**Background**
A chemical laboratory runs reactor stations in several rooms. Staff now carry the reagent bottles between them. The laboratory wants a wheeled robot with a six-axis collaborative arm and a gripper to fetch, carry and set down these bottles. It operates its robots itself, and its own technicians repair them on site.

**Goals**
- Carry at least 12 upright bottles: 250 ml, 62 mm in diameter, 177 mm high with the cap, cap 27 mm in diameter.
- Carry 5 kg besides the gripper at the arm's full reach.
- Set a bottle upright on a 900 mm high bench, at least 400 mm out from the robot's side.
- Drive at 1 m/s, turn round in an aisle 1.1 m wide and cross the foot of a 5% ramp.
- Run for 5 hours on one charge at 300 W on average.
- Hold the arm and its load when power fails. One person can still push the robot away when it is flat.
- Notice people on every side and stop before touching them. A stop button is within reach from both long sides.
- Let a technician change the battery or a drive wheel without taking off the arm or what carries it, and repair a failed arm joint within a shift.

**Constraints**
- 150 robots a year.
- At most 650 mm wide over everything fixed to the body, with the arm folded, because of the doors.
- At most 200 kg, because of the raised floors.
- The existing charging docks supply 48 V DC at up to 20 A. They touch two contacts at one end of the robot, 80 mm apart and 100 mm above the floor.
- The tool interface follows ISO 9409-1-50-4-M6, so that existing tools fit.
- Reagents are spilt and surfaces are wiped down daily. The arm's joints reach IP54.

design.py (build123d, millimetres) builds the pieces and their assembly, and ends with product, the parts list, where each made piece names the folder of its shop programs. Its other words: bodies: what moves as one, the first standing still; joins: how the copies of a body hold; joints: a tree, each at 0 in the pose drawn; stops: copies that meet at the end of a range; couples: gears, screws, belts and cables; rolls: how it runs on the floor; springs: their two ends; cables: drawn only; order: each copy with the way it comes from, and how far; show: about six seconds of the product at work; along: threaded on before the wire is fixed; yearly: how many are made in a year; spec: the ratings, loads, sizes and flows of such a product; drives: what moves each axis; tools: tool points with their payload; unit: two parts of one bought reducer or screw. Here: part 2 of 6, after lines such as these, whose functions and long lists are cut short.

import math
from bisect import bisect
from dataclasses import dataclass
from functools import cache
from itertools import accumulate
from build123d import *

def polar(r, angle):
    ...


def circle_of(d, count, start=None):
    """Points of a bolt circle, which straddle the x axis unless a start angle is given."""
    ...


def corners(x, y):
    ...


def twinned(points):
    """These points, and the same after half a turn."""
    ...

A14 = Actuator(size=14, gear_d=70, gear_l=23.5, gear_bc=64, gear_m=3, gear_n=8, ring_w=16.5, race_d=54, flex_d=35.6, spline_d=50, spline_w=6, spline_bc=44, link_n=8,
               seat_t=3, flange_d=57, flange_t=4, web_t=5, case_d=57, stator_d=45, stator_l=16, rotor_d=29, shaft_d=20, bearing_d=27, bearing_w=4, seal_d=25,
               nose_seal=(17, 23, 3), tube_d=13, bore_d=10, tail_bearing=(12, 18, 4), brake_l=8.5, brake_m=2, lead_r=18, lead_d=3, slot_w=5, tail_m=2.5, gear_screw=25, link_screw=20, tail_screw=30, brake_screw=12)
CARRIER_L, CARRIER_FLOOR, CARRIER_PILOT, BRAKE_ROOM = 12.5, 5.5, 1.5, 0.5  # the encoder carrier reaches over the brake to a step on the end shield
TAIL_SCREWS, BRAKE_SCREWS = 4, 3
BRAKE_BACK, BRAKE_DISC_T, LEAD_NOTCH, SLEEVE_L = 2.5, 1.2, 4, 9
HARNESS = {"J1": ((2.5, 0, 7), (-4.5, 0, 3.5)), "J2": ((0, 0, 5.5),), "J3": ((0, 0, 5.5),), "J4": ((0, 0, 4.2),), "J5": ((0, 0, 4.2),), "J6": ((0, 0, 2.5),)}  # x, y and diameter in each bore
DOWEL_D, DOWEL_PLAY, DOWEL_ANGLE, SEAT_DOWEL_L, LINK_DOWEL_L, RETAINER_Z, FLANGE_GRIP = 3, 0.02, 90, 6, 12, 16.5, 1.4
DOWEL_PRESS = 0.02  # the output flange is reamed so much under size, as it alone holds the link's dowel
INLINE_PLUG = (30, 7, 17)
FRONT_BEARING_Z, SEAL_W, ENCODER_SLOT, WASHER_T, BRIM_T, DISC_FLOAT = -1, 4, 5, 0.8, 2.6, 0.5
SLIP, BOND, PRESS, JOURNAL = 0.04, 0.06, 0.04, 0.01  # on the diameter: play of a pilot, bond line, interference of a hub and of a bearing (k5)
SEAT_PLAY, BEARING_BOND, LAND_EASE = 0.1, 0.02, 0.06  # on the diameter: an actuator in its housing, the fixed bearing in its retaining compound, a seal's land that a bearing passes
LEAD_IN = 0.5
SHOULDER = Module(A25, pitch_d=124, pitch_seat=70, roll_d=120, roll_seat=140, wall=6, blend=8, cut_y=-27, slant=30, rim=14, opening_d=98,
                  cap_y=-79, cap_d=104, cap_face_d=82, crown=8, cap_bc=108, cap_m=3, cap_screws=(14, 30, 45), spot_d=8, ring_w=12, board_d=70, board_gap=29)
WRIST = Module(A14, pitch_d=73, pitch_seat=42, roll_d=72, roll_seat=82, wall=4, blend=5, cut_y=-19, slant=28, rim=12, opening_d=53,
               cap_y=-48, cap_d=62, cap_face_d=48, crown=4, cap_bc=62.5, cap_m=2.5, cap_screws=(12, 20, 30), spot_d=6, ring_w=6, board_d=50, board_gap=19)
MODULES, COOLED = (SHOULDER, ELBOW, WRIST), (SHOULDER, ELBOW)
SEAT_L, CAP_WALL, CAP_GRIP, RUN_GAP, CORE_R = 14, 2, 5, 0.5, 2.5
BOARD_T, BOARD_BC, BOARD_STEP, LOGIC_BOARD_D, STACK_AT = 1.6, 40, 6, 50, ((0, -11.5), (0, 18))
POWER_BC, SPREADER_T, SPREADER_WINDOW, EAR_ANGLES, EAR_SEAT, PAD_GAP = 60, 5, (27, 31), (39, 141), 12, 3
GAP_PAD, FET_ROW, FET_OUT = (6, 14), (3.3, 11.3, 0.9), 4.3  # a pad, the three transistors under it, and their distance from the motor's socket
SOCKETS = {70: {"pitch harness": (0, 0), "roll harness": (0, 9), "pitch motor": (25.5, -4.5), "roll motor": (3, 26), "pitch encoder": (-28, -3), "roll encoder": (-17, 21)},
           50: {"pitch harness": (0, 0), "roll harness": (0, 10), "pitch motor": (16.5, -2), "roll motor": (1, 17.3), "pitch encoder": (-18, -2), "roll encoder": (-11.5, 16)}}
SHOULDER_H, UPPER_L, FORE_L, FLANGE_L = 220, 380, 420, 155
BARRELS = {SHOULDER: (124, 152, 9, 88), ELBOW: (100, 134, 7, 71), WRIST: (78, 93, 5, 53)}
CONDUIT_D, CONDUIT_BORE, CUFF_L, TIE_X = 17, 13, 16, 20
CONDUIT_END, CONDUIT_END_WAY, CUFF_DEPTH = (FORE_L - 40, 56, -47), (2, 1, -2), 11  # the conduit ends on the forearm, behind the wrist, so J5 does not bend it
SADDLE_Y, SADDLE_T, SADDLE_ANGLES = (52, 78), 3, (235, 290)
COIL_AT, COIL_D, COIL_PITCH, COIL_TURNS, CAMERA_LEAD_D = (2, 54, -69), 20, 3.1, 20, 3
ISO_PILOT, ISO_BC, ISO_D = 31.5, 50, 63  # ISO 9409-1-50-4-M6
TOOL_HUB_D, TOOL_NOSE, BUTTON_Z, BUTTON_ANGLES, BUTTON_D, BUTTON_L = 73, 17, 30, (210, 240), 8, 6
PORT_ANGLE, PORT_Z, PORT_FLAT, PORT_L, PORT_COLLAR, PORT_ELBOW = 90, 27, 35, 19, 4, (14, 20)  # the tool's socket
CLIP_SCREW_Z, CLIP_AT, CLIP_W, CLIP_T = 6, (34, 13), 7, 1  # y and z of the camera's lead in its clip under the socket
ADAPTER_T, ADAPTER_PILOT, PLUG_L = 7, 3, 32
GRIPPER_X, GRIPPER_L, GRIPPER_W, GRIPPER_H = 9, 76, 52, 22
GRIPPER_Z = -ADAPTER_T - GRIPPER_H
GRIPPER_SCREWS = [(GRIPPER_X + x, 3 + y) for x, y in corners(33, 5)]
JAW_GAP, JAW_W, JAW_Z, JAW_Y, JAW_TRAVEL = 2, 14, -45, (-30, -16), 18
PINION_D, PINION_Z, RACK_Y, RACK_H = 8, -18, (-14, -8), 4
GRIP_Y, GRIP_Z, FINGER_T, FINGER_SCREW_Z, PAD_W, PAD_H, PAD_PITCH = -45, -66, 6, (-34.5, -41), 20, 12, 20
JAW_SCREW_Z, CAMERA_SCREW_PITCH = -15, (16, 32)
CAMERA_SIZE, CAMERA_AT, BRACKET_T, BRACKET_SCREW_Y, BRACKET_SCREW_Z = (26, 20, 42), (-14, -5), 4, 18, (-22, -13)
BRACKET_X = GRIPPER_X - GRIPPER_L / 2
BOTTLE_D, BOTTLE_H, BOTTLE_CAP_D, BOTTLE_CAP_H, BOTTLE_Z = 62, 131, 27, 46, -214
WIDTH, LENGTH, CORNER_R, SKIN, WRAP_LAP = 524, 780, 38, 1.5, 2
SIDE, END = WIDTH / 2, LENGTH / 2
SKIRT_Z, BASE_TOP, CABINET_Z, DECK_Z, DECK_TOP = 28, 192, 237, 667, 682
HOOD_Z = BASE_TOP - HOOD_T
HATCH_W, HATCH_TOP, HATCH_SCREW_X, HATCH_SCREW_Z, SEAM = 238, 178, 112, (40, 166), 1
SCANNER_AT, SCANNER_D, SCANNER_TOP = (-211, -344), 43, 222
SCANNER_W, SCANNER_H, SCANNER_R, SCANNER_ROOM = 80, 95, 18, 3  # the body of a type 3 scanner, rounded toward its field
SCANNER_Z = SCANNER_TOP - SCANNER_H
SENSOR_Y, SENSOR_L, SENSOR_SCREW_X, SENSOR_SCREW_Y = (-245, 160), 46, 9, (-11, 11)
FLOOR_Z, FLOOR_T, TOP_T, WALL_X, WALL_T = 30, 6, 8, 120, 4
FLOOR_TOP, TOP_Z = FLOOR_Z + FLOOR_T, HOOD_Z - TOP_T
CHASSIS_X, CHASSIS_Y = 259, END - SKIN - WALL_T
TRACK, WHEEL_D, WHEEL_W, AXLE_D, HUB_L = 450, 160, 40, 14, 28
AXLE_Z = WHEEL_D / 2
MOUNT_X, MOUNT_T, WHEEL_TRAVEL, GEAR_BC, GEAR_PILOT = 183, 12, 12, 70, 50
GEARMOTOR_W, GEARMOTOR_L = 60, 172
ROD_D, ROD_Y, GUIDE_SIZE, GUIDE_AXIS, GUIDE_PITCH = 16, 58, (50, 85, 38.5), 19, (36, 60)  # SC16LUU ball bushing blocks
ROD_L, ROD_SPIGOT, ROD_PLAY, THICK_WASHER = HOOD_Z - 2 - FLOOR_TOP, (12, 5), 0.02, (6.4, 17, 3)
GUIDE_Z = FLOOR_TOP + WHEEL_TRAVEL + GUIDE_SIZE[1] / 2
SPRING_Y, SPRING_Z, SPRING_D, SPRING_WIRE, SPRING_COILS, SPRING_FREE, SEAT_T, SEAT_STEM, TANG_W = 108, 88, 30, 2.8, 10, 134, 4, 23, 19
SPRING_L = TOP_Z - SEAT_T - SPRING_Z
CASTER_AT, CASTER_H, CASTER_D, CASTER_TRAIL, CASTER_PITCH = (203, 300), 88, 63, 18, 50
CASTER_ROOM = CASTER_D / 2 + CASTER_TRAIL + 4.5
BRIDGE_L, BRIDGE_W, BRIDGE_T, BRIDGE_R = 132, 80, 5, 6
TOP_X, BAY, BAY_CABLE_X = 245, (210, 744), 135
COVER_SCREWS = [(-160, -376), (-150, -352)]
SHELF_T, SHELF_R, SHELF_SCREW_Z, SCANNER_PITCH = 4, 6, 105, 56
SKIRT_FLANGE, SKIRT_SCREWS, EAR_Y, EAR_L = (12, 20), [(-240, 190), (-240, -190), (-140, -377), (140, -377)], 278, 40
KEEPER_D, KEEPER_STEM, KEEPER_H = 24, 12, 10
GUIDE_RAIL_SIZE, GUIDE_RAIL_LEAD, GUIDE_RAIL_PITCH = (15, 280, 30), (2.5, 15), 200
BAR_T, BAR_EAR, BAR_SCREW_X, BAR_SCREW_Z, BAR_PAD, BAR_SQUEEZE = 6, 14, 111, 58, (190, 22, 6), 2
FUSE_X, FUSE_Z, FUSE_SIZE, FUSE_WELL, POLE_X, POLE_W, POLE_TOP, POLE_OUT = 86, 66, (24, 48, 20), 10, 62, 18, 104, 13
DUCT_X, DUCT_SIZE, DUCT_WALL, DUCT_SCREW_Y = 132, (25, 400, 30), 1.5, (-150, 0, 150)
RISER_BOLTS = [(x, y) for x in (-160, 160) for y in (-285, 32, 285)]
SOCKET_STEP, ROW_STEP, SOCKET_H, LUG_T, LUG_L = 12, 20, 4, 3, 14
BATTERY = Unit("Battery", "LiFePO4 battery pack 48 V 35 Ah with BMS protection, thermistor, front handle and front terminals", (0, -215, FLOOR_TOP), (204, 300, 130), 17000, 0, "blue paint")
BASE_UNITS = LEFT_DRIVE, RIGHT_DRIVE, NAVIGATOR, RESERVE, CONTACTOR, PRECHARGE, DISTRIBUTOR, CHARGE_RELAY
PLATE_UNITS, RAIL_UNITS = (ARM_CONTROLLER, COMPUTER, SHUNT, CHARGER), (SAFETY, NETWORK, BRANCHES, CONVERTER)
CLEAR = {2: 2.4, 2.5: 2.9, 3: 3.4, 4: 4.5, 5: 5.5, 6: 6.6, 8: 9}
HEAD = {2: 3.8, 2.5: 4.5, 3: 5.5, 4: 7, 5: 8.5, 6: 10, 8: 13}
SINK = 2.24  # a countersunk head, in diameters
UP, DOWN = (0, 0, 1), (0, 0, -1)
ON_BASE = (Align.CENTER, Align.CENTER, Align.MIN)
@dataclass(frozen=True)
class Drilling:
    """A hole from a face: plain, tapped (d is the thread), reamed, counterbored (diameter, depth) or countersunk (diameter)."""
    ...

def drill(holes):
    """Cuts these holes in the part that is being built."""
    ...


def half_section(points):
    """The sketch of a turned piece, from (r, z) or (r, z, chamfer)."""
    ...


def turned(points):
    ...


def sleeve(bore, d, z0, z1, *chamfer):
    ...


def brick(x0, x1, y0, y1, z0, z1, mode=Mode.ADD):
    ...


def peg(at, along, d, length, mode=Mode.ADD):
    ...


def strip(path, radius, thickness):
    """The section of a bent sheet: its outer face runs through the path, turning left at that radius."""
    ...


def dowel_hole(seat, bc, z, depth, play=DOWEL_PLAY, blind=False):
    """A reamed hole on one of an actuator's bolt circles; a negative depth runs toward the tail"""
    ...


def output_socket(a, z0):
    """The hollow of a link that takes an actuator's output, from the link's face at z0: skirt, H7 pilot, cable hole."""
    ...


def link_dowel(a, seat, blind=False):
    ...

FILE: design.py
@cache
def make_conduit_tie():
    """It keeps the conduit from sliding back through the clamp."""
    r = CONDUIT_D / 2 + 0.2
    with BuildPart() as tie:
        with BuildSketch():
            Circle(r + 1.3)
            with Locations((r + 2.5, 0)):
                Rectangle(5, 6)
            Circle(r, mode=Mode.SUBTRACT)
        extrude(amount=2, both=True)
    return tie.part


def conduit_cuff():
    """The hollow for a conduit's end: a rib snaps into the corrugation, and the camera's plug passes the way out."""
    r = CONDUIT_D / 2 + 0.5
    return turned([(0, -1), (r, -1), (r, 3), (r - 0.9, 5), (r - 0.9, 6), (r, 6), (r, 12), (CONDUIT_BORE / 2, 12), (CONDUIT_BORE / 2, 40), (0, 40)])


@cache
def make_conduit_end():
    """A cuff on a saddle that is bonded under the forearm's barrel"""
    d, axis, cuff = BARRELS[WRIST][0], Pos(FORE_L, 0, 0) * Rot(90, 0, 0), Plane(CONDUIT_END, z_dir=CONDUIT_END_WAY)
    x, y, z = cuff.from_local_coords((0, 0, CUFF_L / 2))
    with BuildPart() as end:
        revolve(axis * Rot(0, 0, SADDLE_ANGLES[0]) * half_section(sleeve(d - 1, d + 2 * SADDLE_T, -SADDLE_Y[1], -SADDLE_Y[0])), axis.z_axis, SADDLE_ANGLES[1] - SADDLE_ANGLES[0])
        peg(CONDUIT_END, CONDUIT_END_WAY, CONDUIT_D + 5, CUFF_L)
        peg((x, y + 1, z), (1, 0, 1), 14, 27)
        peg((FORE_L, 0, 0), (0, 1, 0), d + 0.1, BARRELS[WRIST][1], Mode.SUBTRACT)
        add(cuff * conduit_cuff(), mode=Mode.SUBTRACT)
    return end.part


# ---------------------------------------------------------------- actuators
def gear_holes(a):
    return [Drilling((x, y, a.seat_t), DOWN, CLEAR[a.gear_m], a.seat_t) for x, y in circle_of(a.gear_bc, a.gear_n)]


def tail_holes(a, z, depth):
    """The four screws that hold end shield and encoder carrier."""
    return [Drilling((x, y, z), UP, CLEAR[a.tail_m], depth) for x, y in circle_of(a.tail_bc, TAIL_SCREWS)]


def lead_slots(a):
    """Inner end, outer end, width and top of the ways for the motor's and the encoder's lead. They are open at the rim, so that the leads are laid in with their plugs on."""
    return [((side * a.lead_r, 0), (side * a.case_d / 2, 0), w, top) for side, w, top in ((1, a.slot_w, a.case_end + LEAD_NOTCH), (-1, ENCODER_SLOT, a.brake_back))]


def cut_slots(a, slots):
    for inner, outer, w, top in slots:
        peg((*inner, top), DOWN, w, top - a.tail_end, Mode.SUBTRACT)
        brick(inner[0], outer[0], -w / 2, w / 2, a.tail_end, top, Mode.SUBTRACT)


def motor_housing_profile(a):
    r, bore, seat = a.case_d / 2, (a.bearing_d + BEARING_BOND) / 2, FRONT_BEARING_Z + a.bearing_w
    seal, boss, pilot = seat + 0.5 + SEAL_W, a.bearing_d / 2 + 2.5, (a.race_d - SLIP) / 2
    return [(a.stator_d / 2, a.case_end, 0.3), (r - 0.3, a.case_end, 0.3), (r - 0.3, -11), (r - SEAT_PLAY / 2, -10), (r - SEAT_PLAY / 2, 0), (a.gear_d / 2, 0, 0.3), (a.gear_d / 2, a.seat_t, 0.3),
            (pilot, a.seat_t), (pilot, a.seat_t + 1.5, 0.4), (boss, a.seat_t + 1.5), (boss, seal + 1.5, LEAD_IN), (a.shaft_d / 2 + 1, seal + 1.5), (a.shaft_d / 2 + 1, seal),
            (a.seal_d / 2, seal), (a.seal_d / 2, seat, 0.3), (bore, seat), (bore, FRONT_BEARING_Z, 0.3), (a.stator_d / 2 - 2, FRONT_BEARING_Z), (a.stator_d / 2 - 2, -2), (a.stator_d / 2, -2)]


def motor_housing_holes(a):
    return gear_holes(a) + [Drilling((x, y, a.case_end), UP, a.tail_m, 7, tap=True, blind=True) for x, y in circle_of(a.tail_bc, TAIL_SCREWS)]


def gear_fixings(a):
    return [Drilling((x, y, a.seat_t), DOWN, 2, a.seat_t, tap=True) for x, y in circle_of(a.gear_bc, 2, 0)] + [dowel_hole(Location(), a.gear_bc, a.seat_t, -a.seat_t, play=0)]


@cache
def make_motor_housing(a):
    with BuildPart() as housing:
        revolve(half_section(motor_housing_profile(a)), Axis.Z)
        drill(motor_housing_holes(a) + gear_fixings(a))
        cut_slots(a, lead_slots(a)[:1])
    return housing.part


def end_shield_profile(a):
    r, pilot, floor, boss = a.case_d / 2 - 0.3, (a.stator_d - SLIP) / 2, a.rear_bearing_z - WASHER_T, a.bearing_d / 2 + 1 - SLIP / 2
    step = pilot + BRAKE_ROOM / 2
    return [(a.shaft_d / 2 + 1, a.shield_end - 1), (boss, a.shield_end - 1, 0.3), (boss, a.shield_end), (step, a.shield_end, 0.3), (step, a.carrier_seat), (r, a.carrier_seat, 0.3), (r, a.case_end, 0.3),
            (pilot, a.case_end), (pilot, a.case_end + 2, LEAD_IN), (a.bearing_d / 2, a.case_end + 2, 0.3), (a.bearing_d / 2, floor), (a.shaft_d / 2 + 1, floor)]


def end_shield_holes(a):
    top = a.case_end + 2
    return tail_holes(a, a.carrier_seat, top - a.carrier_seat) + [Drilling((x, y, a.shield_end), UP, a.brake_m, top - a.shield_end, tap=True) for x, y in a.brake_points]


@cache
def make_end_shield(a):
    with BuildPart() as shield:
        revolve(half_section(end_shield_profile(a)), Axis.Z)
        drill(end_shield_holes(a))
        cut_slots(a, lead_slots(a)[:1])
    return shield.part


def encoder_carrier_profile(a):
    r, floor, seat, bore = a.case_d / 2 - 0.3, a.tail_end + CARRIER_FLOOR, a.tail_bearing[1] / 2, (a.stator_d + BRAKE_ROOM) / 2
    return [(seat - 0.8, a.tail_end), (r, a.tail_end, 0.3), (r, a.carrier_seat, 0.3), (bore, a.carrier_seat, 0.3), (bore, floor), (seat, floor, 0.3), (seat, a.tail_end + 1), (seat - 0.8, a.tail_end + 1)]


def encoder_screw_points(a):
    return circle_of(a.shaft_d + 12, 2, 60)


BOARD_POINTS, POWER_POINTS = circle_of(BOARD_BC, 3, 30), circle_of(POWER_BC, 3, 30)
BOARD_HOLES = {LOGIC_BOARD_D: BOARD_POINTS, SHOULDER.board_d: POWER_POINTS}


def encoder_carrier_holes(a):
    threads = [(2, encoder_screw_points(a))] + [(3, BOARD_POINTS)] * (a is WRIST.drive)
    return tail_holes(a, a.tail_end, a.carrier_seat - a.tail_end) + [Drilling((x, y, a.tail_end), UP, d, CARRIER_FLOOR, tap=True) for d, points in threads for x, y in points]


@cache
def make_encoder_carrier(a):
    with BuildPart() as carrier:
        revolve(half_section(encoder_carrier_profile(a)), Axis.Z)
        drill(encoder_carrier_holes(a))
        cut_slots(a, lead_slots(a))
    return carrier.part


def rotor_shaft_profile(a):
    """From the tail: encoder seat, the brake disc's sliding seat, rear journal, rotor seat, collar, front journal, seal land, wave generator seat, second seal land."""
    r, bore, tight, sliding = a.shaft_d / 2, a.tube_d / 2 + 0.5, (a.shaft_d - 2 + PRESS) / 2, (a.shaft_d - 2 - SLIP) / 2
    tail, hub, nose, tip = a.brake_end - 2.5, a.shield_end - 1.5, a.spline_z + 0.5, a.gear_top + a.nose_seal[2] - 0.5
    journal, eased, land, front = r + JOURNAL / 2, r - LAND_EASE / 2, a.nose_seal[0] / 2, FRONT_BEARING_Z + a.bearing_w
    return [(bore, tail), (r - 1.5, tail, 0.3), (r - 1.5, a.brake_end), (sliding, a.brake_end + 1), (sliding, hub), (journal, hub, 0.3), (journal, a.case_end + 2), (r + 1, a.case_end + 2, 0.3),
            (r + 1, -4), (r + 2.5, -4), (r + 2.5, -2), (r + 1, -2), (r + 1, FRONT_BEARING_Z), (journal, FRONT_BEARING_Z), (journal, front), (eased, front), (eased, nose, 0.4), (tight, nose), (tight, a.gear_top - 0.5),
            (land, a.gear_top + 0.3), (land, tip, 0.4), (bore, tip)]


@cache
def make_rotor_shaft(a):
    with BuildPart() as shaft:
        revolve(half_section(rotor_shaft_profile(a)), Axis.Z)
        for side in (-1, 1):
            brick(-a.shaft_d, a.shaft_d, side * a.flats / 2, side * a.shaft_d, a.tail_end, a.shield_end - 1.5, Mode.SUBTRACT)
    return shaft.part


def output_flange_profile(a):
    r, hub, pilot, seat = (a.flange_d - SLIP) / 2, a.hub_top, (a.spline_d + SLIP) / 2, (a.tube_d + BOND) / 2
    seal, floor = a.nose_seal[1] / 2, a.gear_top + a.nose_seal[2]
    return [(pilot, a.gear_top - 3, LEAD_IN), (r, a.gear_top - 3, 0.3), (r, a.flange_top, LEAD_IN), (seal + 2, a.flange_top), (seal + 2, hub, LEAD_IN), (a.bore_d / 2, hub, LEAD_IN), (a.bore_d / 2, hub - 1.5),
            (seat, hub - 1.5), (seat, floor, 0.3), (seal, floor), (seal, a.gear_top, 0.3), (pilot, a.gear_top)]


def output_flange_holes(a):
    return ([Drilling((x, y, a.flange_top), DOWN, CLEAR[a.gear_m], a.flange_t) for x, y in a.link_points] + [dowel_hole(Location(), a.spline_bc, a.flange_top, -a.flange_t, play=-DOWEL_PRESS)]
            + [Drilling((x, y, a.flange_top), DOWN, CLEAR[2.5], a.flange_t, counterbore=(5, a.flange_t - FLANGE_GRIP)) for x, y in circle_of(a.spline_bc, 2, 0)])


@cache
def make_output_flange(a):
    with BuildPart() as flange:
        revolve(half_section(output_flange_profile(a)), Axis.Z)
        drill(output_flange_holes(a))
    return flange.part


def output_tube_profile(a):
    bore, r, tail, top = a.bore_d / 2, a.tube_d / 2, (a.tail_bearing[0] - BEARING_BOND) / 2, a.hub_top - 1.5
    return [(bore, a.tail_end, 0.3), (tail, a.tail_end, 0.3), (tail, a.ring_seat), (r, a.ring_seat), (r, top, 0.3), (bore, top, 0.3)]


@cache
def make_output_tube(a):
    with BuildPart() as tube:
        revolve(half_section(output_tube_profile(a)), Axis.Z)
    return tube.part


def bolt_circle(d, count, screw):
    with Locations(*circle_of(d, count)):
        Hole(CLEAR[screw] / 2, depth=100)


def retainer_holes(a):
    return [Drilling((x, y, a.ring_top), DOWN, CLEAR[2], a.ring_w, counterbore=(4.2, a.ring_top - RETAINER_Z)) for x, y in circle_of(a.gear_bc, 2, 0)]


def spline_threads(a):
    return [Drilling((x, y, a.gear_top), DOWN, 2.5, a.spline_w, tap=True) for x, y in circle_of(a.spline_bc, 2, 0)]


@cache
def make_flexspline(a):
    r, z = a.flex_d / 2, a.seat_t
    with BuildPart() as flexspline:
        revolve(half_section([(a.race_d / 2, z, 0.3), (a.gear_d / 2, z), (a.gear_d / 2, z + BRIM_T), (r, z + BRIM_T), (r, a.gear_top - 0.5), (r - 0.6, a.gear_top - 0.5), (r - 0.6, z + 2), (a.race_d / 2, z + 2)]), Axis.Z)
        bolt_circle(a.gear_bc, a.gear_n, a.gear_m)
        drill(retainer_holes(a))
    return flexspline.part


def raceway(a, play):
    r, z = a.race_d / 2 - play, (a.seat_t + BRIM_T + a.ring_top) / 2
    return [(r, z - 2.5), (r + 2.5, z), (r, z + 2.5)]


@cache
def make_roller_outer_ring(a):
    with BuildPart() as ring:
        revolve(half_section([(a.race_d / 2, a.seat_t + BRIM_T), *raceway(a, 0), (a.race_d / 2, a.ring_top), (a.gear_d / 2, a.ring_top, 0.3), (a.gear_d / 2, a.seat_t + BRIM_T, 0.3)]), Axis.Z)
        bolt_circle(a.gear_bc, a.gear_n, a.gear_m)
        drill(retainer_holes(a))
    return ring.part


def roller_ring_holes(a):
    return [Drilling((x, y, a.spline_z), DOWN, a.gear_m, 9, tap=True) for x, y in a.link_points]


@cache
def make_roller_inner_ring(a):
    z = a.seat_t + BRIM_T + 0.6
    with BuildPart() as ring:
        revolve(half_section([(a.race_d / 2 - 0.03, z), *raceway(a, 0.03), (a.race_d / 2 - 0.03, a.spline_z), (a.flex_d / 2 + 1, a.spline_z), (a.flex_d / 2 + 1, z)]), Axis.Z)
        drill(roller_ring_holes(a))
    return ring.part


@cache
def make_circular_spline(a):
    with BuildPart() as spline:
        revolve(half_section(sleeve(a.flex_d + 0.2, a.spline_d, a.spline_z, a.gear_top, 0.4)), Axis.Z)
        bolt_circle(a.spline_bc, a.link_n, a.gear_m)
        drill([*spline_threads(a), dowel_hole(Location(), a.spline_bc, a.gear_top, -a.spline_w)])
    return spline.part


@cache
def make_wave_generator(a):
    z0, z1, d = a.spline_z + 0.5, a.gear_top - 0.5, a.flex_d - 1.4
    with BuildPart() as plug:
        revolve(half_section(sleeve(a.shaft_d - 2, d, z0, z1, 0.3)), Axis.Z)
        for z in (z0, z1 - 1):
            revolve(half_section(sleeve(d * 0.78, d * 0.93, z, z + 1)), Axis.Z, mode=Mode.SUBTRACT)
    return plug.part


@cache
def make_stator(a):
    r, bore, end = (a.stator_d - BOND) / 2, a.rotor_d / 2 + 0.5, -2 - a.stator_l
    with BuildPart() as stator:
        revolve(half_section([(r, -2, 0.4), (r, end + 2), (r - 1.5, end + 2), (r - 1.5, end, 0.8), (bore + 1, end, 0.8), (bore + 1, end + 2), (bore, end + 2), (bore, -4), (bore + 1, -4), (bore + 1, -2, 0.8)]), Axis.Z)
        with Locations((0, 0, -2 - a.stator_l / 2)):
            with PolarLocations(bore, 12, 15):
                Box(r - bore, 1.5, a.stator_l, mode=Mode.SUBTRACT)
    return stator.part


@cache
def make_ring(bore, d, z0, z1, chamfer=0.3):
    """A plain ring: a rotor's magnets, a bearing's ring, a bush, a washer or a spacer."""
    with BuildPart() as ring:
        revolve(half_section(sleeve(bore, d, z0, z1, chamfer)), Axis.Z)
    return ring.part


def make_washer(bore, d, t):
    return make_ring(bore, d, 0, t, 0.1)


def make_rotor(a):
    return make_ring(a.shaft_d + 2 + BOND, a.rotor_d, -a.stator_l, -4)


def make_wave_washer(a):
    return make_ring(a.bearing_d - 4.4, a.bearing_d - 0.8, a.rear_bearing_z - WASHER_T, a.rear_bearing_z, 0.1)


def make_output_encoder_ring(a):
    return make_ring(a.tail_bearing[0], a.tube_d + 6, a.ring_seat - 2, a.ring_seat, 0.1)


@cache
def make_bearing_ring(bore, d, w, outer):
    seat, r = (d if outer else bore) / 2, bore / 2 + 0.16 * (d - bore) + 0.02 * outer
    with BuildPart() as ring:
        revolve(half_section([(seat, 0, 0.3), (r, 0), (r, w * 0.3), (r - w / 6, w / 2), (r, w * 0.7), (r, w), (seat, w, 0.3)]), Axis.Z)
    return ring.part


@cache
def make_lip_seal(bore, d, w, back, side):
    """Drawn as fitted. From its back, it opens up or down toward the gear's grease."""
    r, lip = d / 2, bore / 2
    line = [(r, 0), (r, w, 0.3), (r - 1, w), (r - 1, 1), (lip + 1, 1), (lip + 0.6, w - 1), (lip, w - 1), (lip, w - 1.6), (lip + 0.5, 0)]
    with BuildPart() as seal:
        revolve(half_section([(p[0], back + side * p[1], *p[2:]) for p in line]), Axis.Z)
    return seal.part


def make_shaft_seal(a):
    return make_lip_seal(a.shaft_d - LAND_EASE, a.seal_d, SEAL_W, FRONT_BEARING_Z + a.bearing_w + 0.5, 1)


def make_nose_seal(a):
    return make_lip_seal(*a.nose_seal, a.gear_top + a.nose_seal[2], -1)


def make_lead_sleeve(slot, length):
    return make_ring(slot - 0.8, slot - 0.1, 0, length, 0.05)


@cache
def make_harness_grommet(a, axis):
    """Drawn as fitted. It shuts the bore and holds the harness to the link, so that the wires twist along the tube."""
    r = a.bore_d / 2
    with BuildPart() as grommet:
        revolve(half_section([(0, a.hub_top - 6), (r, a.hub_top - 6, LEAD_IN), (r, a.hub_top), (r + 1.5, a.hub_top), (r + 1.5, a.hub_top + 1), (0, a.hub_top + 1)]), Axis.Z)
        drill([Drilling((x, y, a.hub_top + 1), DOWN, d, 7) for x, y, d in HARNESS[axis]])
    return grommet.part


def brake_disc_profile(a, play=0):
    """The disc slides on the shaft's flats, so that the armature clamps it against the counter plate."""
    hub, rim, top = a.shaft_d / 2 + 1.5 + play, (a.brake_bc - CLEAR[a.brake_m]) / 2 - 1 + play, a.shield_end - 1.5 - DISC_FLOAT
    under = top - BRAKE_DISC_T - play
    return [(a.shaft_d / 2 - 1, top + play, 0.3), (rim, top + play), (rim, under), (hub, under), (hub, a.brake_end + 1), (a.shaft_d / 2 - 1, a.brake_end + 1)]


@cache
def make_brake(a):
    """Counter plate, armature and magnet body as they come. The plate's bore sits on the end shield's boss."""
    r, bore, recess, ring_room, plate = a.stator_d / 2, a.shaft_d / 2 + 2, a.bearing_d / 2 + 1, a.shaft_d / 2 + 4, a.shield_end - 2
    with BuildPart() as brake:
        revolve(half_section([(bore, plate), (recess, plate), (recess, a.shield_end, 0.3), (r, a.shield_end, LEAD_IN), (r, a.brake_back, LEAD_IN), (ring_room, a.brake_back), (ring_room, a.brake_end), (bore, a.brake_end)]), Axis.Z)
        revolve(half_section(brake_disc_profile(a, 0.15)), Axis.Z, mode=Mode.SUBTRACT)
        drill([Drilling((x, y, a.brake_back), UP, CLEAR[a.brake_m], a.brake_l + BRAKE_BACK, counterbore=(HEAD[a.brake_m] + 2, BRAKE_BACK)) for x, y in a.brake_points])
    return brake.part


@cache
def make_brake_disc(a):
    with BuildPart() as disc:
        revolve(half_section(brake_disc_profile(a)), Axis.Z)
        for side in (-1, 1):
            brick(-5, 5, side * (a.flats + SEAT_PLAY) / 2, side * (a.shaft_d / 2 - 0.5), a.brake_end + 1, a.shield_end - 2.5)
    return disc.part


@cache
def make_motor_encoder_ring(a):
    r, z = a.shaft_d / 2, a.brake_end
    with BuildPart() as ring:
        revolve(half_section([(r - 1.5 + BOND / 2, z - 0.3), (r + 3, z - 0.3), (r + 3, z - 4.6), (r, z - 4.6), (r, z - 2.5), (r - 1.5 + BOND / 2, z - 2.5)]), Axis.Z)
    return ring.part


@cache
def make_encoder_board(a):
    with BuildPart() as board:
        with BuildSketch(Plane.XY.offset(a.tail_end + CARRIER_FLOOR)):
            Circle(a.stator_d / 2 - 1)
            Circle(a.tube_d / 2 + 0.5, mode=Mode.SUBTRACT)
            with Locations(*encoder_screw_points(a)):
                Circle(CLEAR[2] / 2, mode=Mode.SUBTRACT)
        extrude(amount=BOARD_T)
        cut_slots(a, lead_slots(a)[:1])
    return board.part


@cache
def make_board(d):
    with BuildPart() as board:
        with BuildSketch():
            Circle(d / 2)
            with Locations(*BOARD_HOLES[d]):
                Circle(1.6, mode=Mode.SUBTRACT)
        extrude(amount=BOARD_T)
    return board.part


def board_z(m, level):
    """The underside of a board, in the pitch actuator's frame: 0 power stage, 1 controller, 2 bus."""
    return m.drive.tail_end - m.board_gap - BOARD_T - level * (BOARD_STEP + BOARD_T) - (PAD_GAP + SPREADER_T) * (level > 0 and m in COOLED)


STANDOFF_D = 4.2
GAP_PADS = [Pos(*SOCKETS[SHOULDER.board_d][name]) * Rot(0, 0, turn) * Pos(side * FET_OUT, 0, 0) for name, turn in (("pitch motor", 0), ("roll motor", 90)) for side in (-1, 1)]


def spreader_holes(m):
    return ([Drilling((x, y, 0), DOWN, d, SPREADER_T) for d, points in ((CLEAR[3], m.ear_points), (STANDOFF_D, POWER_POINTS)) for x, y in points]
            + [Drilling((x, y, 0), DOWN, 3, SPREADER_T, tap=True) for x, y in BOARD_POINTS])


@cache
def make_heat_spreader(m):
    """It carries the module's three boards, and comes out with them, on the leads' spare length, to be plugged. The flat cable turns in its window."""
    with BuildPart() as spreader:
        with BuildSketch():
            Circle(m.opening_d / 2 - 1)
            for angle in EAR_ANGLES:
                SlotCenterPoint(polar(m.ear_r - 5, angle), polar(m.ear_r, angle), EAR_SEAT - RUN_GAP)
            RectangleRounded(*SPREADER_WINDOW, 3, mode=Mode.SUBTRACT)
        extrude(amount=-SPREADER_T)
        drill(spreader_holes(m))
    return spreader.part


@cache
def make_gap_pad():
    """Drawn as it sits: squeezed against the board, with a row of transistors bedded in it."""
    with BuildPart() as pad:
        Box(*GAP_PAD, PAD_GAP, align=ON_BASE)
        with Locations((0, 0, PAD_GAP - FET_ROW[2])):
            Box(*FET_ROW, align=ON_BASE, mode=Mode.SUBTRACT)
    return pad.part


SPACER_STUD, SPACER_THREAD = 5, 4


@cache
def make_board_spacer(length):
    """Male and female M3; z = 0 is the shoulder behind its stud."""
    with BuildPart() as spacer:
        with BuildSketch():
            RegularPolygon(2.75, 6, major_radius=False)
        extrude(amount=length)
        peg((0, 0, 0), DOWN, 3, SPACER_STUD)
        peg((0, 0, length), DOWN, 3, SPACER_THREAD, Mode.SUBTRACT)
    return spacer.part


@cache
def make_inline_plug():
    """It parts the harness under a link's cover, so that a closed module comes off as a whole."""
    length, t, w = INLINE_PLUG
    with BuildPart() as plug:
        Box(length, t - 1, w - 1)
        Box(length / 2, t, w)
    return plug.part


# ---------------------------------------------------------------- tool flange, gripper, camera and bottle
TOOL_SEAT = Pos(0, 0, FLANGE_L) * WRIST.roll
TOOL_DOWEL = link_dowel(A14, TOOL_SEAT, blind=True)


def tool_flange_profile():
    level, r = FLANGE_L - WRIST.roll_seat, TOOL_HUB_D / 2
    socket = [(p[0], level - p[1], *p[2:]) for p in output_socket(A14, A14.ring_top + RUN_GAP)]
    return [(r, socket[0][1], 0.3), *socket, (socket[-1][0], level - A14.web_top), (ISO_PILOT / 2, level - A14.web_top), (ISO_PILOT / 2, 0, LEAD_IN), (ISO_D / 2, 0, LEAD_IN), (ISO_D / 2, TOOL_NOSE), (r, TOOL_NOSE, 2)]


def button_seat(angle):
    return Drilling((*polar(TOOL_HUB_D / 2, angle), BUTTON_Z), (*polar(-1, angle), 0), 3, 22, counterbore=(BUTTON_D, BUTTON_L))


def port_seat(angle):
    """M10 x 1 for the tool's M8 socket to IEC 61076-2-104"""
    return Drilling((*polar(TOOL_HUB_D / 2, angle), PORT_Z), (*polar(-1, angle), 0), 10, 22, tap=True, counterbore=(14, TOOL_HUB_D / 2 - PORT_FLAT))


CLIP_THREAD = Drilling((0, ISO_D / 2, CLIP_SCREW_Z), (0, -1, 0), 3, 7, tap=True, blind=True)


def tool_flange_holes():
    web = FLANGE_L - WRIST.roll_seat - A14.web_top
    return ([Drilling((x, y, 0), UP, CLEAR[3], web + A14.web_t, counterbore=(6, web)) for x, y in A14.link_points]
            + [Drilling((x, y, 0), UP, 6, 11, tap=True, blind=True) for x, y in circle_of(ISO_BC, 4)] + [Drilling((ISO_BC / 2, 0, 0), UP, 6, 8, ream=True, blind=True)]
            + [*map(button_seat, BUTTON_ANGLES), port_seat(PORT_ANGLE), CLIP_THREAD])


@cache
def make_tool_flange():
    with BuildPart() as flange:
        revolve(half_section(tool_flange_profile()), Axis.Z)
        drill([*tool_flange_holes(), TOOL_DOWEL])
    return flange.part


@cache
def make_tool_socket():
    """The wrist's lead and both buttons plug into its back, inside the flange's pilot bore"""
    with BuildPart() as socket:
        revolve(half_section([(0, -PORT_L), (4.4, -PORT_L), (4.4, -10), (5, -10, 0.5), (5, 0), (6.5, 0), (6.5, PORT_COLLAR, 0.5), (4, PORT_COLLAR), (4, PORT_COLLAR - 6.5), (0, PORT_COLLAR - 6.5)]), Axis.Z)
    return socket.part

@cache
def make_tool_plug():
    out, down = PORT_ELBOW
    with BuildPart() as plug:
        revolve(half_section([(0, -6), (4, -6, 0.5), (4, 0), (5.5, 0), (5.5, 7, 0.5), (4.8, 7), (4.8, out + 5, 1.5), (0, out + 5)]), Axis.Z)
        peg((0, 0, out), (1, 0, 0), 7, down)
    return plug.part


@cache
def make_lead_clip():
    """Drawn as fitted. It takes the coil's pull off the camera's plug"""
    with BuildPart() as clip:
        with BuildSketch(Plane.YZ):
            with Locations((ISO_D / 2 + 2 * CLIP_T, CLIP_AT[1])):
                Rectangle(3 * CLIP_T, CLIP_AT[1] - CLIP_SCREW_Z + CLIP_W / 2, align=Align.MAX)
            with Locations(CLIP_AT):
                Circle(CAMERA_LEAD_D / 2 + CLIP_T - 0.1)
                Circle(CAMERA_LEAD_D / 2 - 0.1, mode=Mode.SUBTRACT)
        extrude(amount=CLIP_W / 2, both=True)
        peg((0, 0, 0), UP, ISO_D, TOOL_NOSE, Mode.SUBTRACT)
        peg((0, 0, CLIP_SCREW_Z), (0, 1, 0), CLEAR[3], ISO_D, Mode.SUBTRACT)
    return clip.part


@cache
def make_pin(d, length, chamfer=0.6):
    with BuildPart() as pin:
        revolve(half_section([(0, 0), (d / 2, 0, chamfer), (d / 2, length, chamfer), (0, length)]), Axis.Z)
    return pin.part


def adapter_holes():
    z = -ADAPTER_T
    return ([Drilling((x, y, z), UP, CLEAR[6], ADAPTER_T, sink=SINK * 6) for x, y in circle_of(ISO_BC, 4)] + [Drilling((x, y, z), UP, 3, ADAPTER_T, tap=True) for x, y in GRIPPER_SCREWS]
            + [Drilling((ISO_BC / 2, 0, z), UP, 6 + SLIP, ADAPTER_T, ream=True), Drilling((0, 0, z), UP, 20, ADAPTER_T + ADAPTER_PILOT)])


@cache
def make_adapter():
    with BuildPart() as adapter:
        with BuildSketch():
            with Locations((GRIPPER_X - 1, 0)):
                RectangleRounded(GRIPPER_L + 2, GRIPPER_W + 2, 4)
        extrude(amount=-ADAPTER_T)
        peg((0, 0, 0), UP, ISO_PILOT - SLIP, ADAPTER_PILOT)
        chamfer(adapter.edges().sort_by(Axis.Z)[-1], 0.4)
        drill(adapter_holes())
    return adapter.part


GRIPPER_THREADS = [Drilling((BRACKET_X, BRACKET_SCREW_Y, z), (1, 0, 0), 3, 8, tap=True) for z in BRACKET_SCREW_Z]


def rack_z(side):
    return PINION_Z + side * (PINION_D + RACK_H) / 2


@cache
def make_gripper_body():
    x0, x1 = (GRIPPER_X + side * (JAW_GAP + JAW_W + JAW_TRAVEL) for side in (-1, 1))
    with BuildPart() as body:
        with BuildSketch(Plane.XY.offset(GRIPPER_Z)):
            with Locations((GRIPPER_X, 0)):
                RectangleRounded(GRIPPER_L, GRIPPER_W, 3)
        extrude(amount=GRIPPER_H)
        brick(x0, x1, *JAW_Y, GRIPPER_Z, 0, Mode.SUBTRACT)
        for side in (-1, 1):  # guides of the racks
            brick(x0, x1, RACK_Y[0] - 0.05, RACK_Y[1] + 0.05, rack_z(side) - RACK_H / 2, rack_z(side) + RACK_H / 2, Mode.SUBTRACT)
            brick(x0, x1, JAW_Y[1], RACK_Y[0], rack_z(side) - 1.05, rack_z(side) + 1.05, Mode.SUBTRACT)
        peg((GRIPPER_X, RACK_Y[0] - 0.05, PINION_Z), (0, 1, 0), PINION_D + 0.4, 10, Mode.SUBTRACT)
        peg((GRIPPER_X, RACK_Y[1] + 2.95, PINION_Z), (0, 1, 0), 16.1, 26.1, Mode.SUBTRACT)
        drill([Drilling((x, y, GRIPPER_Z), UP, CLEAR[3], GRIPPER_H, counterbore=(6, 3)) for x, y in GRIPPER_SCREWS] + GRIPPER_THREADS)
    return body.part


@cache
def make_gripper_pinion():
    with BuildPart() as pinion:  # with its geared motor's rotor
        peg((GRIPPER_X, RACK_Y[0], PINION_Z), (0, 1, 0), PINION_D - 0.1, 10)
        peg((GRIPPER_X, RACK_Y[1] + 3, PINION_Z), (0, 1, 0), 16, 26)
    return pinion.part


def jaw_holes(side):
    return [Drilling((GRIPPER_X + side * (JAW_GAP + JAW_W), sum(JAW_Y) / 2, z), (-side, 0, 0), 3, 8, tap=True) for z in FINGER_SCREW_Z]


def sunk_head(at, along, d):
    """The head of one of a bought unit's own screws, in its counterbore."""
    peg(at, along, d + 0.8, 1.5, Mode.SUBTRACT)
    add(Plane(at, z_dir=along) * turned(sleeve(d / 2, d, 0.3, 1.5)))


@cache
def make_jaw(side):
    inner, outer, z = GRIPPER_X + side * JAW_GAP, GRIPPER_X + side * (JAW_GAP + JAW_W), rack_z(side)
    with BuildPart() as jaw:
        brick(inner, outer, JAW_Y[0], JAW_Y[1] - 0.1, JAW_Z, -ADAPTER_T - 0.5)
        brick(inner, outer, JAW_Y[1] - 1, RACK_Y[0], z - 1, z + 1)
        brick(GRIPPER_X - side * (JAW_TRAVEL + 3), outer, *RACK_Y, z - RACK_H / 2 + 0.05, z + RACK_H / 2 - 0.05)
        drill(jaw_holes(side))
        sunk_head(((inner + outer) / 2, JAW_Y[0], JAW_SCREW_Z), (0, 1, 0), HEAD[3])
    return jaw.part


FINGER_HOLES = [Drilling((sum(JAW_Y) / 2, z, FINGER_T), DOWN, CLEAR[3], FINGER_T) for z in FINGER_SCREW_Z]


@cache
def make_finger():
    """Drawn flat: its x and y are the tool's y and z. Two pads, one above the other, keep a full bottle upright."""
    top, front = GRIPPER_Z - 0.5, GRIP_Y - PAD_W / 2 - 1
    tip, heel = (GRIP_Z + side * ((PAD_PITCH + PAD_H) / 2 + 1) for side in (-1, 1))
    with BuildPart() as finger:
        with BuildSketch() as outline:
            Polygon((JAW_Y[1], top), (JAW_Y[0], top), (JAW_Y[0], heel + 6), (JAW_Y[0] - 6, heel), (front, heel), (front, tip), (JAW_Y[0], tip), (JAW_Y[1], tip + 14), align=None)
            fillet(outline.vertices(), 2)
        extrude(amount=FINGER_T)
        drill(FINGER_HOLES)
    return finger.part


@cache
def make_finger_pad():
    with BuildPart() as pad:
        brick(JAW_GAP + JAW_W - 5.5, JAW_GAP + JAW_W, -PAD_W / 2, PAD_W / 2, 0, PAD_H)
        peg((0, 0, 0), UP, BOTTLE_CAP_D - 0.6, PAD_H, Mode.SUBTRACT)  # squeezed 0.3 by the cap
    return pad.part


BRACKET_HOLES = [Drilling((BRACKET_X, y, z), (-1, 0, 0), CLEAR[3], BRACKET_T, sink=sink) for y, sink in ((BRACKET_SCREW_Y, 0), (CAMERA_AT[0], SINK * 3)) for z in BRACKET_SCREW_Z]
CAMERA_THREADS = [Drilling((BRACKET_X - BRACKET_T, CAMERA_AT[0], z), (-1, 0, 0), 3, 6, tap=True) for z in BRACKET_SCREW_Z]
CAMERA_BACK = (BRACKET_X - BRACKET_T - CAMERA_SIZE[0], *CAMERA_AT)


@cache
def make_camera_bracket():
    with BuildPart() as bracket:
        with BuildSketch(Plane.YZ.offset(BRACKET_X)):
            with Locations((0, GRIPPER_Z + GRIPPER_H / 2)):
                RectangleRounded(GRIPPER_W, GRIPPER_H - 1, 2)
        extrude(amount=-BRACKET_T)
        drill(BRACKET_HOLES)
    return bracket.part


@cache
def make_camera():
    x, (y, z) = CAMERA_BACK[0] + CAMERA_SIZE[0] / 2, CAMERA_AT
    with BuildPart() as camera:
        with Locations((x, y, z)):
            Box(*CAMERA_SIZE)
        chamfer(camera.edges(), 1.5)
        peg((x, y, z - CAMERA_SIZE[2] / 2), UP, 12, 1.5, Mode.SUBTRACT)  # lens
        for u, v in corners(CAMERA_SCREW_PITCH[0] / 2, CAMERA_SCREW_PITCH[1] / 2):
            sunk_head((x + u, y - CAMERA_SIZE[1] / 2, z + v), (0, 1, 0), HEAD[2])
        drill(CAMERA_THREADS + [Drilling(CAMERA_BACK, (1, 0, 0), 8, 6)])
    return camera.part


@cache
def make_camera_plug():
    with BuildPart() as plug:
        revolve(half_section([(0, -6), (4, -6, 0.5), (4, 0), (5.5, 0), (5.5, 12, 0.5), (4.8, 12), (4.8, 25), (3, PLUG_L), (0, PLUG_L)]), Axis.Z)
    return plug.part


@cache
def make_bottle():
    r, neck = BOTTLE_D / 2, BOTTLE_CAP_D / 2 - 2.5
    with BuildPart() as bottle:
        with BuildSketch(Plane.XZ) as wall:
            Polygon((0, 0), (r, 0), (r, 88), (neck, 120), (neck, BOTTLE_H + 14), (neck - 3, BOTTLE_H + 14), (neck - 3, 119), (r - 3, 87), (r - 3, 4), (0, 4), align=None)
            fillet(wall.vertices().filter_by_position(Axis.Y, 80, 125), 20)
            fillet([v for v in wall.vertices() if v.X > neck and v.Y < 5], 4)
        revolve(axis=Axis.Z)
    return bottle.part


@cache
def make_bottle_cap():
    r = BOTTLE_CAP_D / 2
    with BuildPart() as cap:
        revolve(half_section([(r - 2.5, BOTTLE_H), (r, BOTTLE_H, 0.5), (r, BOTTLE_H + BOTTLE_CAP_H, 1), (0, BOTTLE_H + BOTTLE_CAP_H), (0, BOTTLE_H + 14), (r - 2.5, BOTTLE_H + 14)]), Axis.Z)
    return cap.part


# ---------------------------------------------------------------- chassis and running gear
RODS, SPRINGS = (twinned([(x, -y), (x, y)]) for x, y in ((MOUNT_X - GUIDE_AXIS, ROD_Y), (MOUNT_X + MOUNT_T / 2, SPRING_Y)))
UNIT_HOLES = [Drilling((u.at[0] + x, u.at[1] + y, FLOOR_TOP), DOWN, 5, FLOOR_T, tap=True) for u in BASE_UNITS for x, y in u.screws]
KEEPERS = [(side * BATTERY.size[0] / 3, BATTERY.at[1] + BATTERY.size[1] / 2 + LUG_L + KEEPER_STEM / 2) for side in (-1, 1)]
KEEPER_HOLES = [Drilling((x, y, FLOOR_TOP), DOWN, 5, FLOOR_T, tap=True) for x, y in KEEPERS]
BAR_Y = BATTERY.at[1] - BATTERY.size[1] / 2 - BAR_PAD[2] + BAR_SQUEEZE
GUIDE_RAILS = [(side * (BATTERY.size[0] / 2 + RUN_GAP + GUIDE_RAIL_SIZE[0] / 2), BAR_Y + GUIDE_RAIL_SIZE[1] / 2) for side in (1, -1)]
GUIDE_RAIL_SCREWS = [(x, y + end * GUIDE_RAIL_PITCH / 2) for x, y in GUIDE_RAILS for end in (-1, 1)]
SKIRT_HOLES = [Drilling((x, y, FLOOR_TOP), DOWN, 6, FLOOR_T, tap=True) for x, y in twinned(SKIRT_SCREWS)]
FLOOR_HOLES = UNIT_HOLES + KEEPER_HOLES + SKIRT_HOLES
SENSOR_LEADS = [(side * (SIDE - SENSOR_SCREW_X), y) for side in (-1, 1) for y in SENSOR_Y]
SENSOR_SCREWS = [(x, y + v) for x, y in SENSOR_LEADS for v in SENSOR_SCREW_Y]
DUCT_SCREWS = [(DUCT_X, y) for y in DUCT_SCREW_Y]
TOP_HOLES = ([Drilling((x, y, HOOD_Z), DOWN, d, TOP_T, tap=True) for d, points in ((8, RISER_BOLTS), (4, DUCT_SCREWS), (3, twinned(COVER_SCREWS) + SENSOR_SCREWS)) for x, y in points]
             + [Drilling((x, y, HOOD_Z), DOWN, 6, TOP_T) for x, y in SENSOR_LEADS] + [Drilling((x, y, HOOD_Z), DOWN, CLEAR[6], TOP_T, sink=SINK * 6) for x, y in SPRINGS])
TOP_SEATS, FLOOR_SEATS = ([Drilling((x, y, z), DOWN, d, t, ream=True) for x, y in RODS] for z, d, t in ((HOOD_Z, ROD_D, TOP_T), (FLOOR_TOP, ROD_SPIGOT[0], FLOOR_T)))
WALL_HOLES = [Drilling((-WALL_X - WALL_T, SCANNER_AT[1] + y, SHELF_SCREW_Z), (1, 0, 0), 4, WALL_T, tap=True) for y in (-SCANNER_PITCH / 2, SCANNER_PITCH / 2)]
HATCH_SCREWS = [(x, z) for x in (-HATCH_SCREW_X, HATCH_SCREW_X) for z in HATCH_SCREW_Z]
END_FRAME_HOLES = [Drilling((x, -CHASSIS_Y - WALL_T, z), (0, 1, 0), 4, WALL_T, tap=True) for x, z in HATCH_SCREWS]


def cut_out(points, shape, *sizes):
    with Locations(*points):
        shape(*sizes, mode=Mode.SUBTRACT)


@cache
def make_chassis_floor():
    with BuildPart() as floor:
        with BuildSketch(Plane.XY.offset(FLOOR_Z)):
            RectangleRounded(2 * CHASSIS_X, 2 * CHASSIS_Y, CORNER_R - 5)
            cut_out([(-CHASSIS_X, 0), (CHASSIS_X, 0)], RectangleRounded, 2 * (CHASSIS_X - MOUNT_X - MOUNT_T), WHEEL_D, 8)
            cut_out(corners(*CASTER_AT), Circle, CASTER_ROOM)
            cut_out(corners(CHASSIS_X, CASTER_AT[1]), Rectangle, CASTER_ROOM, BRIDGE_W)
            cut_out(GUIDE_RAIL_SCREWS, Circle, CLEAR[5] / 2)
        extrude(amount=FLOOR_T)
        drill(FLOOR_HOLES + FLOOR_SEATS)
    return floor.part


@cache
def make_chassis_top():
    with BuildPart() as top:
        with BuildSketch(Plane.XY.offset(TOP_Z)):
            Rectangle(2 * TOP_X, 2 * CHASSIS_Y)
            with Locations(*[(x, y) for x in (-TOP_X, TOP_X) for y in SENSOR_Y], *twinned([(-TOP_X, EAR_Y)])):  # ears take the sensors' screws and back the skirts' upper edges
                RectangleRounded(2 * (SIDE - SKIN - RUN_GAP - TOP_X), EAR_L, 4)
            cut_out([(0, 0)], RectangleRounded, *BAY, 6)
            cut_out(corners(182, 198), RectangleRounded, 90, 124, 15)
            cut_out(corners(TOP_X, CHASSIS_Y), RectangleRounded, *(2 * (edge + at + SCANNER_ROOM) + SCANNER_W for edge, at in zip((TOP_X, CHASSIS_Y), SCANNER_AT)), 5)
        extrude(amount=TOP_T)
        drill(TOP_HOLES + TOP_SEATS)
    return top.part


@cache
def make_chassis_wall():
    with BuildPart() as wall:
        with BuildSketch(Plane.YZ.offset(-WALL_X)):
            with Locations((0, (FLOOR_TOP + TOP_Z) / 2)):
                Rectangle(2 * CHASSIS_Y, TOP_Z - FLOOR_TOP)
            cut_out([(0, FLOOR_TOP)], RectangleRounded, GEARMOTOR_W + 24, 2 * (AXLE_Z + WHEEL_TRAVEL - FLOOR_TOP) + GEARMOTOR_W + 8, 8)
            cut_out([(-180, 135), (180, 135)], RectangleRounded, 170, 50, 15)  # cable ways
        extrude(amount=-WALL_T)
        drill(WALL_HOLES)
    return wall.part


@cache
def make_end_frame():
    with BuildPart() as frame:
        with BuildSketch(Plane.XZ.offset(CHASSIS_Y)):
            with Locations((0, (FLOOR_Z + HOOD_Z) / 2 - 1)):
                RectangleRounded(2 * (WALL_X + 10), HOOD_Z - FLOOR_Z - 2, 3)
            cut_out([(0, FLOOR_TOP + 69)], RectangleRounded, BAY[0], 138, 3)
            cut_out([(0, BAR_SCREW_Z)], RectangleRounded, 2 * BAR_SCREW_X + BAR_EAR, BAR_EAR + 2, 2)  # the battery bar's ears pass
        extrude(amount=WALL_T)
        drill(END_FRAME_HOLES)
    return frame.part


BRIDGE_PATH = [(BRIDGE_L / 2, FLOOR_TOP), (BRIDGE_L / 2, CASTER_H + BRIDGE_T), (-BRIDGE_L / 2, CASTER_H + BRIDGE_T), (-BRIDGE_L / 2, FLOOR_TOP)]
CASTER_SCREWS = corners(CASTER_PITCH / 2, CASTER_PITCH / 2)
BRIDGE_HOLES = [Drilling((x, CASTER_H + BRIDGE_T, z), (0, -1, 0), 5, BRIDGE_T, tap=True) for x, z in CASTER_SCREWS]


@cache
def make_caster_bridge():
    """Drawn on its side: its y is the height above the floor."""
    with BuildPart() as bridge:
        extrude(strip(BRIDGE_PATH, BRIDGE_R + BRIDGE_T, BRIDGE_T), BRIDGE_W / 2, both=True)
        drill(BRIDGE_HOLES)
    return bridge.part


@cache
def make_caster_plate():
    with BuildPart() as plate:
        with BuildSketch(Plane.XY.offset(CASTER_H)):
            RectangleRounded(CASTER_PITCH + 14, CASTER_PITCH + 14, 6)
            cut_out(CASTER_SCREWS, Circle, CLEAR[5] / 2)
        extrude(amount=-3)
        revolve(half_section(king_pin(0)), Axis.Z)
    return plate.part


def king_pin(play):
    z = CASTER_H
    return [(0, z - 2), (10 + play, z - 2), (10 + play, z - 9 + play), (14 + play, z - 9 + play), (14 + play, z - 12 - play), (0, z - 12 - play)]


@cache
def make_caster_fork():
    axle = (CASTER_TRAIL, CASTER_D / 2)
    with BuildPart() as fork:
        with BuildSketch(Plane.YZ):
            Polygon((-18, CASTER_H - 14), (-18, CASTER_H - 22), (axle[0] - 7, axle[1] - 5), (axle[0] + 9, axle[1]), (22, CASTER_H - 14), align=None)
            with Locations(axle):
                Circle(9)
        extrude(amount=16, both=True)
        brick(-13, 13, -40, 60, 0, CASTER_H - 18, Mode.SUBTRACT)
        peg((0, 0, CASTER_H - 15), UP, 46, 11.95)
        peg((-16, *axle), (1, 0, 0), 8, 32)
        revolve(half_section(king_pin(0.05)), Axis.Z, mode=Mode.SUBTRACT)
    return fork.part


@cache
def make_caster_wheel():
    with BuildPart() as wheel:
        revolve(half_section([(4.04, -12.9), (9, -12.9), (9, -12), (CASTER_D / 2, -12, 2), (CASTER_D / 2, 12, 2), (9, 12), (9, 12.9), (4.04, 12.9)]), Axis.Z)
    return wheel.part


GUIDES = [(side * ROD_Y, GUIDE_Z - AXLE_Z) for side in (-1, 1)]
GUIDE_THREADS = [Drilling((x, y, 0), DOWN, 5, 12, tap=True) for x, y in corners(GUIDE_PITCH[0] / 2, GUIDE_PITCH[1] / 2)]
GUIDE_SCREWS = [(x + h.at[0], y + h.at[1]) for x, y in GUIDES for h in GUIDE_THREADS]
MOUNT_HOLES = [Drilling((x, y, MOUNT_T), DOWN, CLEAR[5], MOUNT_T) for x, y in circle_of(GEAR_BC, 4) + GUIDE_SCREWS]
ROD_THREADS = [Drilling((0, 0, -ROD_SPIGOT[1]), UP, 6, 15, tap=True)]


@cache
def make_wheel_carrier():
    """Drawn flat about the wheel's axle: a spring's tang at each end, and a horn that meets the chassis top at full bump."""
    low, seat, horn = -GEARMOTOR_W / 2, SPRING_Z - AXLE_Z, TOP_Z - WHEEL_TRAVEL - AXLE_Z
    end, cheek, top = SPRING_Y + SPRING_D / 2 + 5, ROD_Y + GUIDE_SIZE[0] / 2 + 2, GUIDES[0][1] + GUIDE_PITCH[1] / 2 + 8
    half = [(end, low), (end, seat), (cheek, seat), (cheek, top), (16, top), (10, horn)]
    with BuildPart() as carrier:
        with BuildSketch() as outline:
            Polygon(*half, *[(-x, y) for x, y in half[::-1]], align=None)
            fillet(outline.vertices(), 4)
            with Locations((-SPRING_Y, seat), (SPRING_Y, seat)):
                RectangleRounded(TANG_W, 24, 4)
            Circle(GEAR_PILOT / 2, mode=Mode.SUBTRACT)
        extrude(amount=MOUNT_T)
        drill(MOUNT_HOLES)
    return carrier.part


@cache
def make_guide_block():
    """z = 0 is the mounting face; the rod runs along y."""
    with BuildPart() as block:
        Box(*GUIDE_SIZE, align=(Align.CENTER, Align.CENTER, Align.MAX))
        chamfer(block.edges().filter_by(Axis.Y).group_by(Axis.Z)[0], 6)
        peg((0, -GUIDE_SIZE[1] / 2, -GUIDE_AXIS), (0, 1, 0), ROD_D + ROD_PLAY, GUIDE_SIZE[1], Mode.SUBTRACT)
        drill(GUIDE_THREADS)
    return block.part


@cache
def make_guide_rod():
    r, spigot, end = (ROD_D - ROD_PLAY) / 2, (ROD_SPIGOT[0] - ROD_PLAY) / 2, -ROD_SPIGOT[1]
    with BuildPart() as rod:
        revolve(half_section([(0, end), (spigot, end, LEAD_IN), (spigot, 0), (r, 0, LEAD_IN), (r, ROD_L, LEAD_IN), (0, ROD_L)]), Axis.Z)
        drill(ROD_THREADS)
    return rod.part


SEAT_THREAD = Drilling((0, 0, 0), UP, 6, 13, tap=True)
SPRING_SEAT_PROFILE = [(SEAT_THREAD.core_d / 2, 0), (SPRING_D / 2 + 1.5, 0, LEAD_IN), (SPRING_D / 2 + 1.5, SEAT_T, LEAD_IN), (SEAT_STEM / 2, SEAT_T), (SEAT_STEM / 2, SEAT_THREAD.depth, 1), (SEAT_THREAD.core_d / 2, SEAT_THREAD.depth)]


@cache
def make_spring_seat():
    with BuildPart() as seat:
        revolve(half_section(SPRING_SEAT_PROFILE), Axis.Z)
        drill([SEAT_THREAD])
    return seat.part


@cache
def make_wheel_spring():
    with BuildPart() as spring:
        revolve(half_section(sleeve(SPRING_D - 2 * SPRING_WIRE, SPRING_D, 0, SPRING_L)), Axis.Z)
    return spring.part


GEARMOTOR_THREADS = [Drilling((x, y, 0), DOWN, 5, 12, tap=True) for x, y in circle_of(GEAR_BC, 4)]
HUB_Z = TRACK / 2 - WHEEL_W / 2 - MOUNT_X
AXLE_THREAD = [Drilling((0, 0, HUB_Z + HUB_L - 0.5), DOWN, 5, 13, tap=True)]


def axle_profile(play):
    return [(0, -24 - play), (20 + play, -24 - play), (20 + play, -6 + play), (8.5 + play, -6 + play), (8.5 + play, HUB_Z), (AXLE_D / 2 - 0.01, HUB_Z), (AXLE_D / 2 - 0.01, HUB_Z + HUB_L - 0.5, 0.8), (0, HUB_Z + HUB_L - 0.5)]


@cache
def make_gearmotor():
    """z = 0 is the mounting face."""
    with BuildPart() as motor:
        for z, length in ((0, 14), (-52, GEARMOTOR_L - 52)):
            with BuildSketch(Plane.XY.offset(z)):
                RectangleRounded(GEARMOTOR_W, GEARMOTOR_W, 5)
            extrude(amount=-length)
        peg((0, 0, -14), DOWN, GEARMOTOR_W - 2, 38)
        peg((0, 0, 0), UP, GEAR_PILOT - SLIP, 5)
        revolve(half_section(axle_profile(0.04)), Axis.Z, mode=Mode.SUBTRACT)
        drill(GEARMOTOR_THREADS)
    return motor.part


@cache
def make_gearmotor_shaft():
    with BuildPart() as shaft:
        revolve(half_section(axle_profile(0)), Axis.Z)
        brick(-2.49, 2.49, 4, AXLE_D / 2 + 2, HUB_Z + 2, HUB_Z + HUB_L - 3)  # DIN 6885 key, 5 x 5
        drill(AXLE_THREAD)
    return shaft.part


@cache
def make_wheel():
    r, z = WHEEL_D / 2, HUB_Z
    with BuildPart() as wheel:
        revolve(half_section([(AXLE_D / 2, z, LEAD_IN), (20, z), (22, z + 12), (r - 22, z + 12), (r - 20, z), (r, z, 3), (r, z + WHEEL_W, 3), (r - 20, z + WHEEL_W), (r - 22, z + 24), (22, z + 24), (20, z + HUB_L), (AXLE_D / 2, z + HUB_L)]), Axis.Z)
        brick(-2.5, 2.5, 0, AXLE_D / 2 + 2.3, z, z + HUB_L, Mode.SUBTRACT)
    return wheel.part


SHELF_PATH = [(-WALL_X - WALL_T, SHELF_SCREW_Z - 10), (-WALL_X - WALL_T, SCANNER_Z), (SCANNER_AT[0] - SCANNER_W / 2, SCANNER_Z)]
SCANNER_SCREWS = corners(SCANNER_PITCH / 2, SCANNER_PITCH / 2)
SCANNER_THREADS = [Drilling((x, y, SCANNER_Z), UP, 3, 7, tap=True) for x, y in SCANNER_SCREWS]


@cache
def make_scanner_bracket():
    """Drawn on its side: its y is the height above the floor."""
    with BuildPart() as bracket:
        extrude(strip(SHELF_PATH, SHELF_R + SHELF_T, SHELF_T), SCANNER_W / 2, both=True)
        fillet(bracket.edges().filter_by(Axis.Y).group_by(Axis.X)[0], SCANNER_R)
        drill([Drilling((SCANNER_AT[0] + x, SCANNER_Z, z), (0, -1, 0), CLEAR[3], SHELF_T) for x, z in SCANNER_SCREWS]
              + [Drilling((-WALL_X - WALL_T, SHELF_SCREW_Z, z), (-1, 0, 0), CLEAR[4], SHELF_T) for z in (-SCANNER_PITCH / 2, SCANNER_PITCH / 2)])
    return bracket.part


@cache
def make_scanner():
    with BuildPart() as scanner:
        with BuildSketch(Plane.XY.offset(SCANNER_Z)) as outline:
            Rectangle(SCANNER_W, SCANNER_W)
            nose, *others = outline.vertices().sort_by(Axis((0, 0, 0), (1, 1, 0)))
            fillet(nose, SCANNER_R)
            fillet(others, 4)
        extrude(amount=HOOD_Z - 2 - SCANNER_Z)
        revolve(half_section([(0, HOOD_Z - 2), (SCANNER_D / 2 + 1, HOOD_Z - 2), (SCANNER_D / 2 + 1, BASE_TOP + 4), (SCANNER_D / 2, BASE_TOP + 4), (SCANNER_D / 2 - 0.5, SCANNER_TOP - 6), (SCANNER_D / 2, SCANNER_TOP - 6),
                              (SCANNER_D / 2, SCANNER_TOP, 2), (0, SCANNER_TOP)]), Axis.Z)
        drill(SCANNER_THREADS)
    return scanner.part


@cache
def make_unit(u):
    w, length, h = u.size
    with BuildPart() as unit:
        Box(w, length, h, align=ON_BASE)
        chamfer(unit.edges().filter_by(Axis.Y).group_by(Axis.Z)[-1], 3)
        with Locations((0, 0, h)):
            with GridLocations(ROW_STEP, SOCKET_STEP, u.rows, u.sockets // u.rows):
                Box(14, SOCKET_STEP - 2, SOCKET_H, align=ON_BASE)
        if u in RAIL_UNITS:
            brick(-w / 2, w / 2, -22, 22, -3, 0)
            brick(-w / 2, w / 2, -17.5, 17.5, -1, 0, Mode.SUBTRACT)
            brick(-w / 2, w / 2, -16.8, 16.8, -3, 0, Mode.SUBTRACT)
        else:
            Box(w - 8, length + 2 * LUG_L, LUG_T, align=ON_BASE)
            drill([Drilling((x, y, 0), UP, CLEAR[5], LUG_T) for x, y in u.screws])
    return unit.part


BATTERY_FRONT = -BATTERY.size[1] / 2
BATTERY_TERMINALS = [Drilling((x, BATTERY_FRONT, FUSE_Z), (0, 1, 0), 6, 12, tap=True) for x in (FUSE_X, -FUSE_X)]
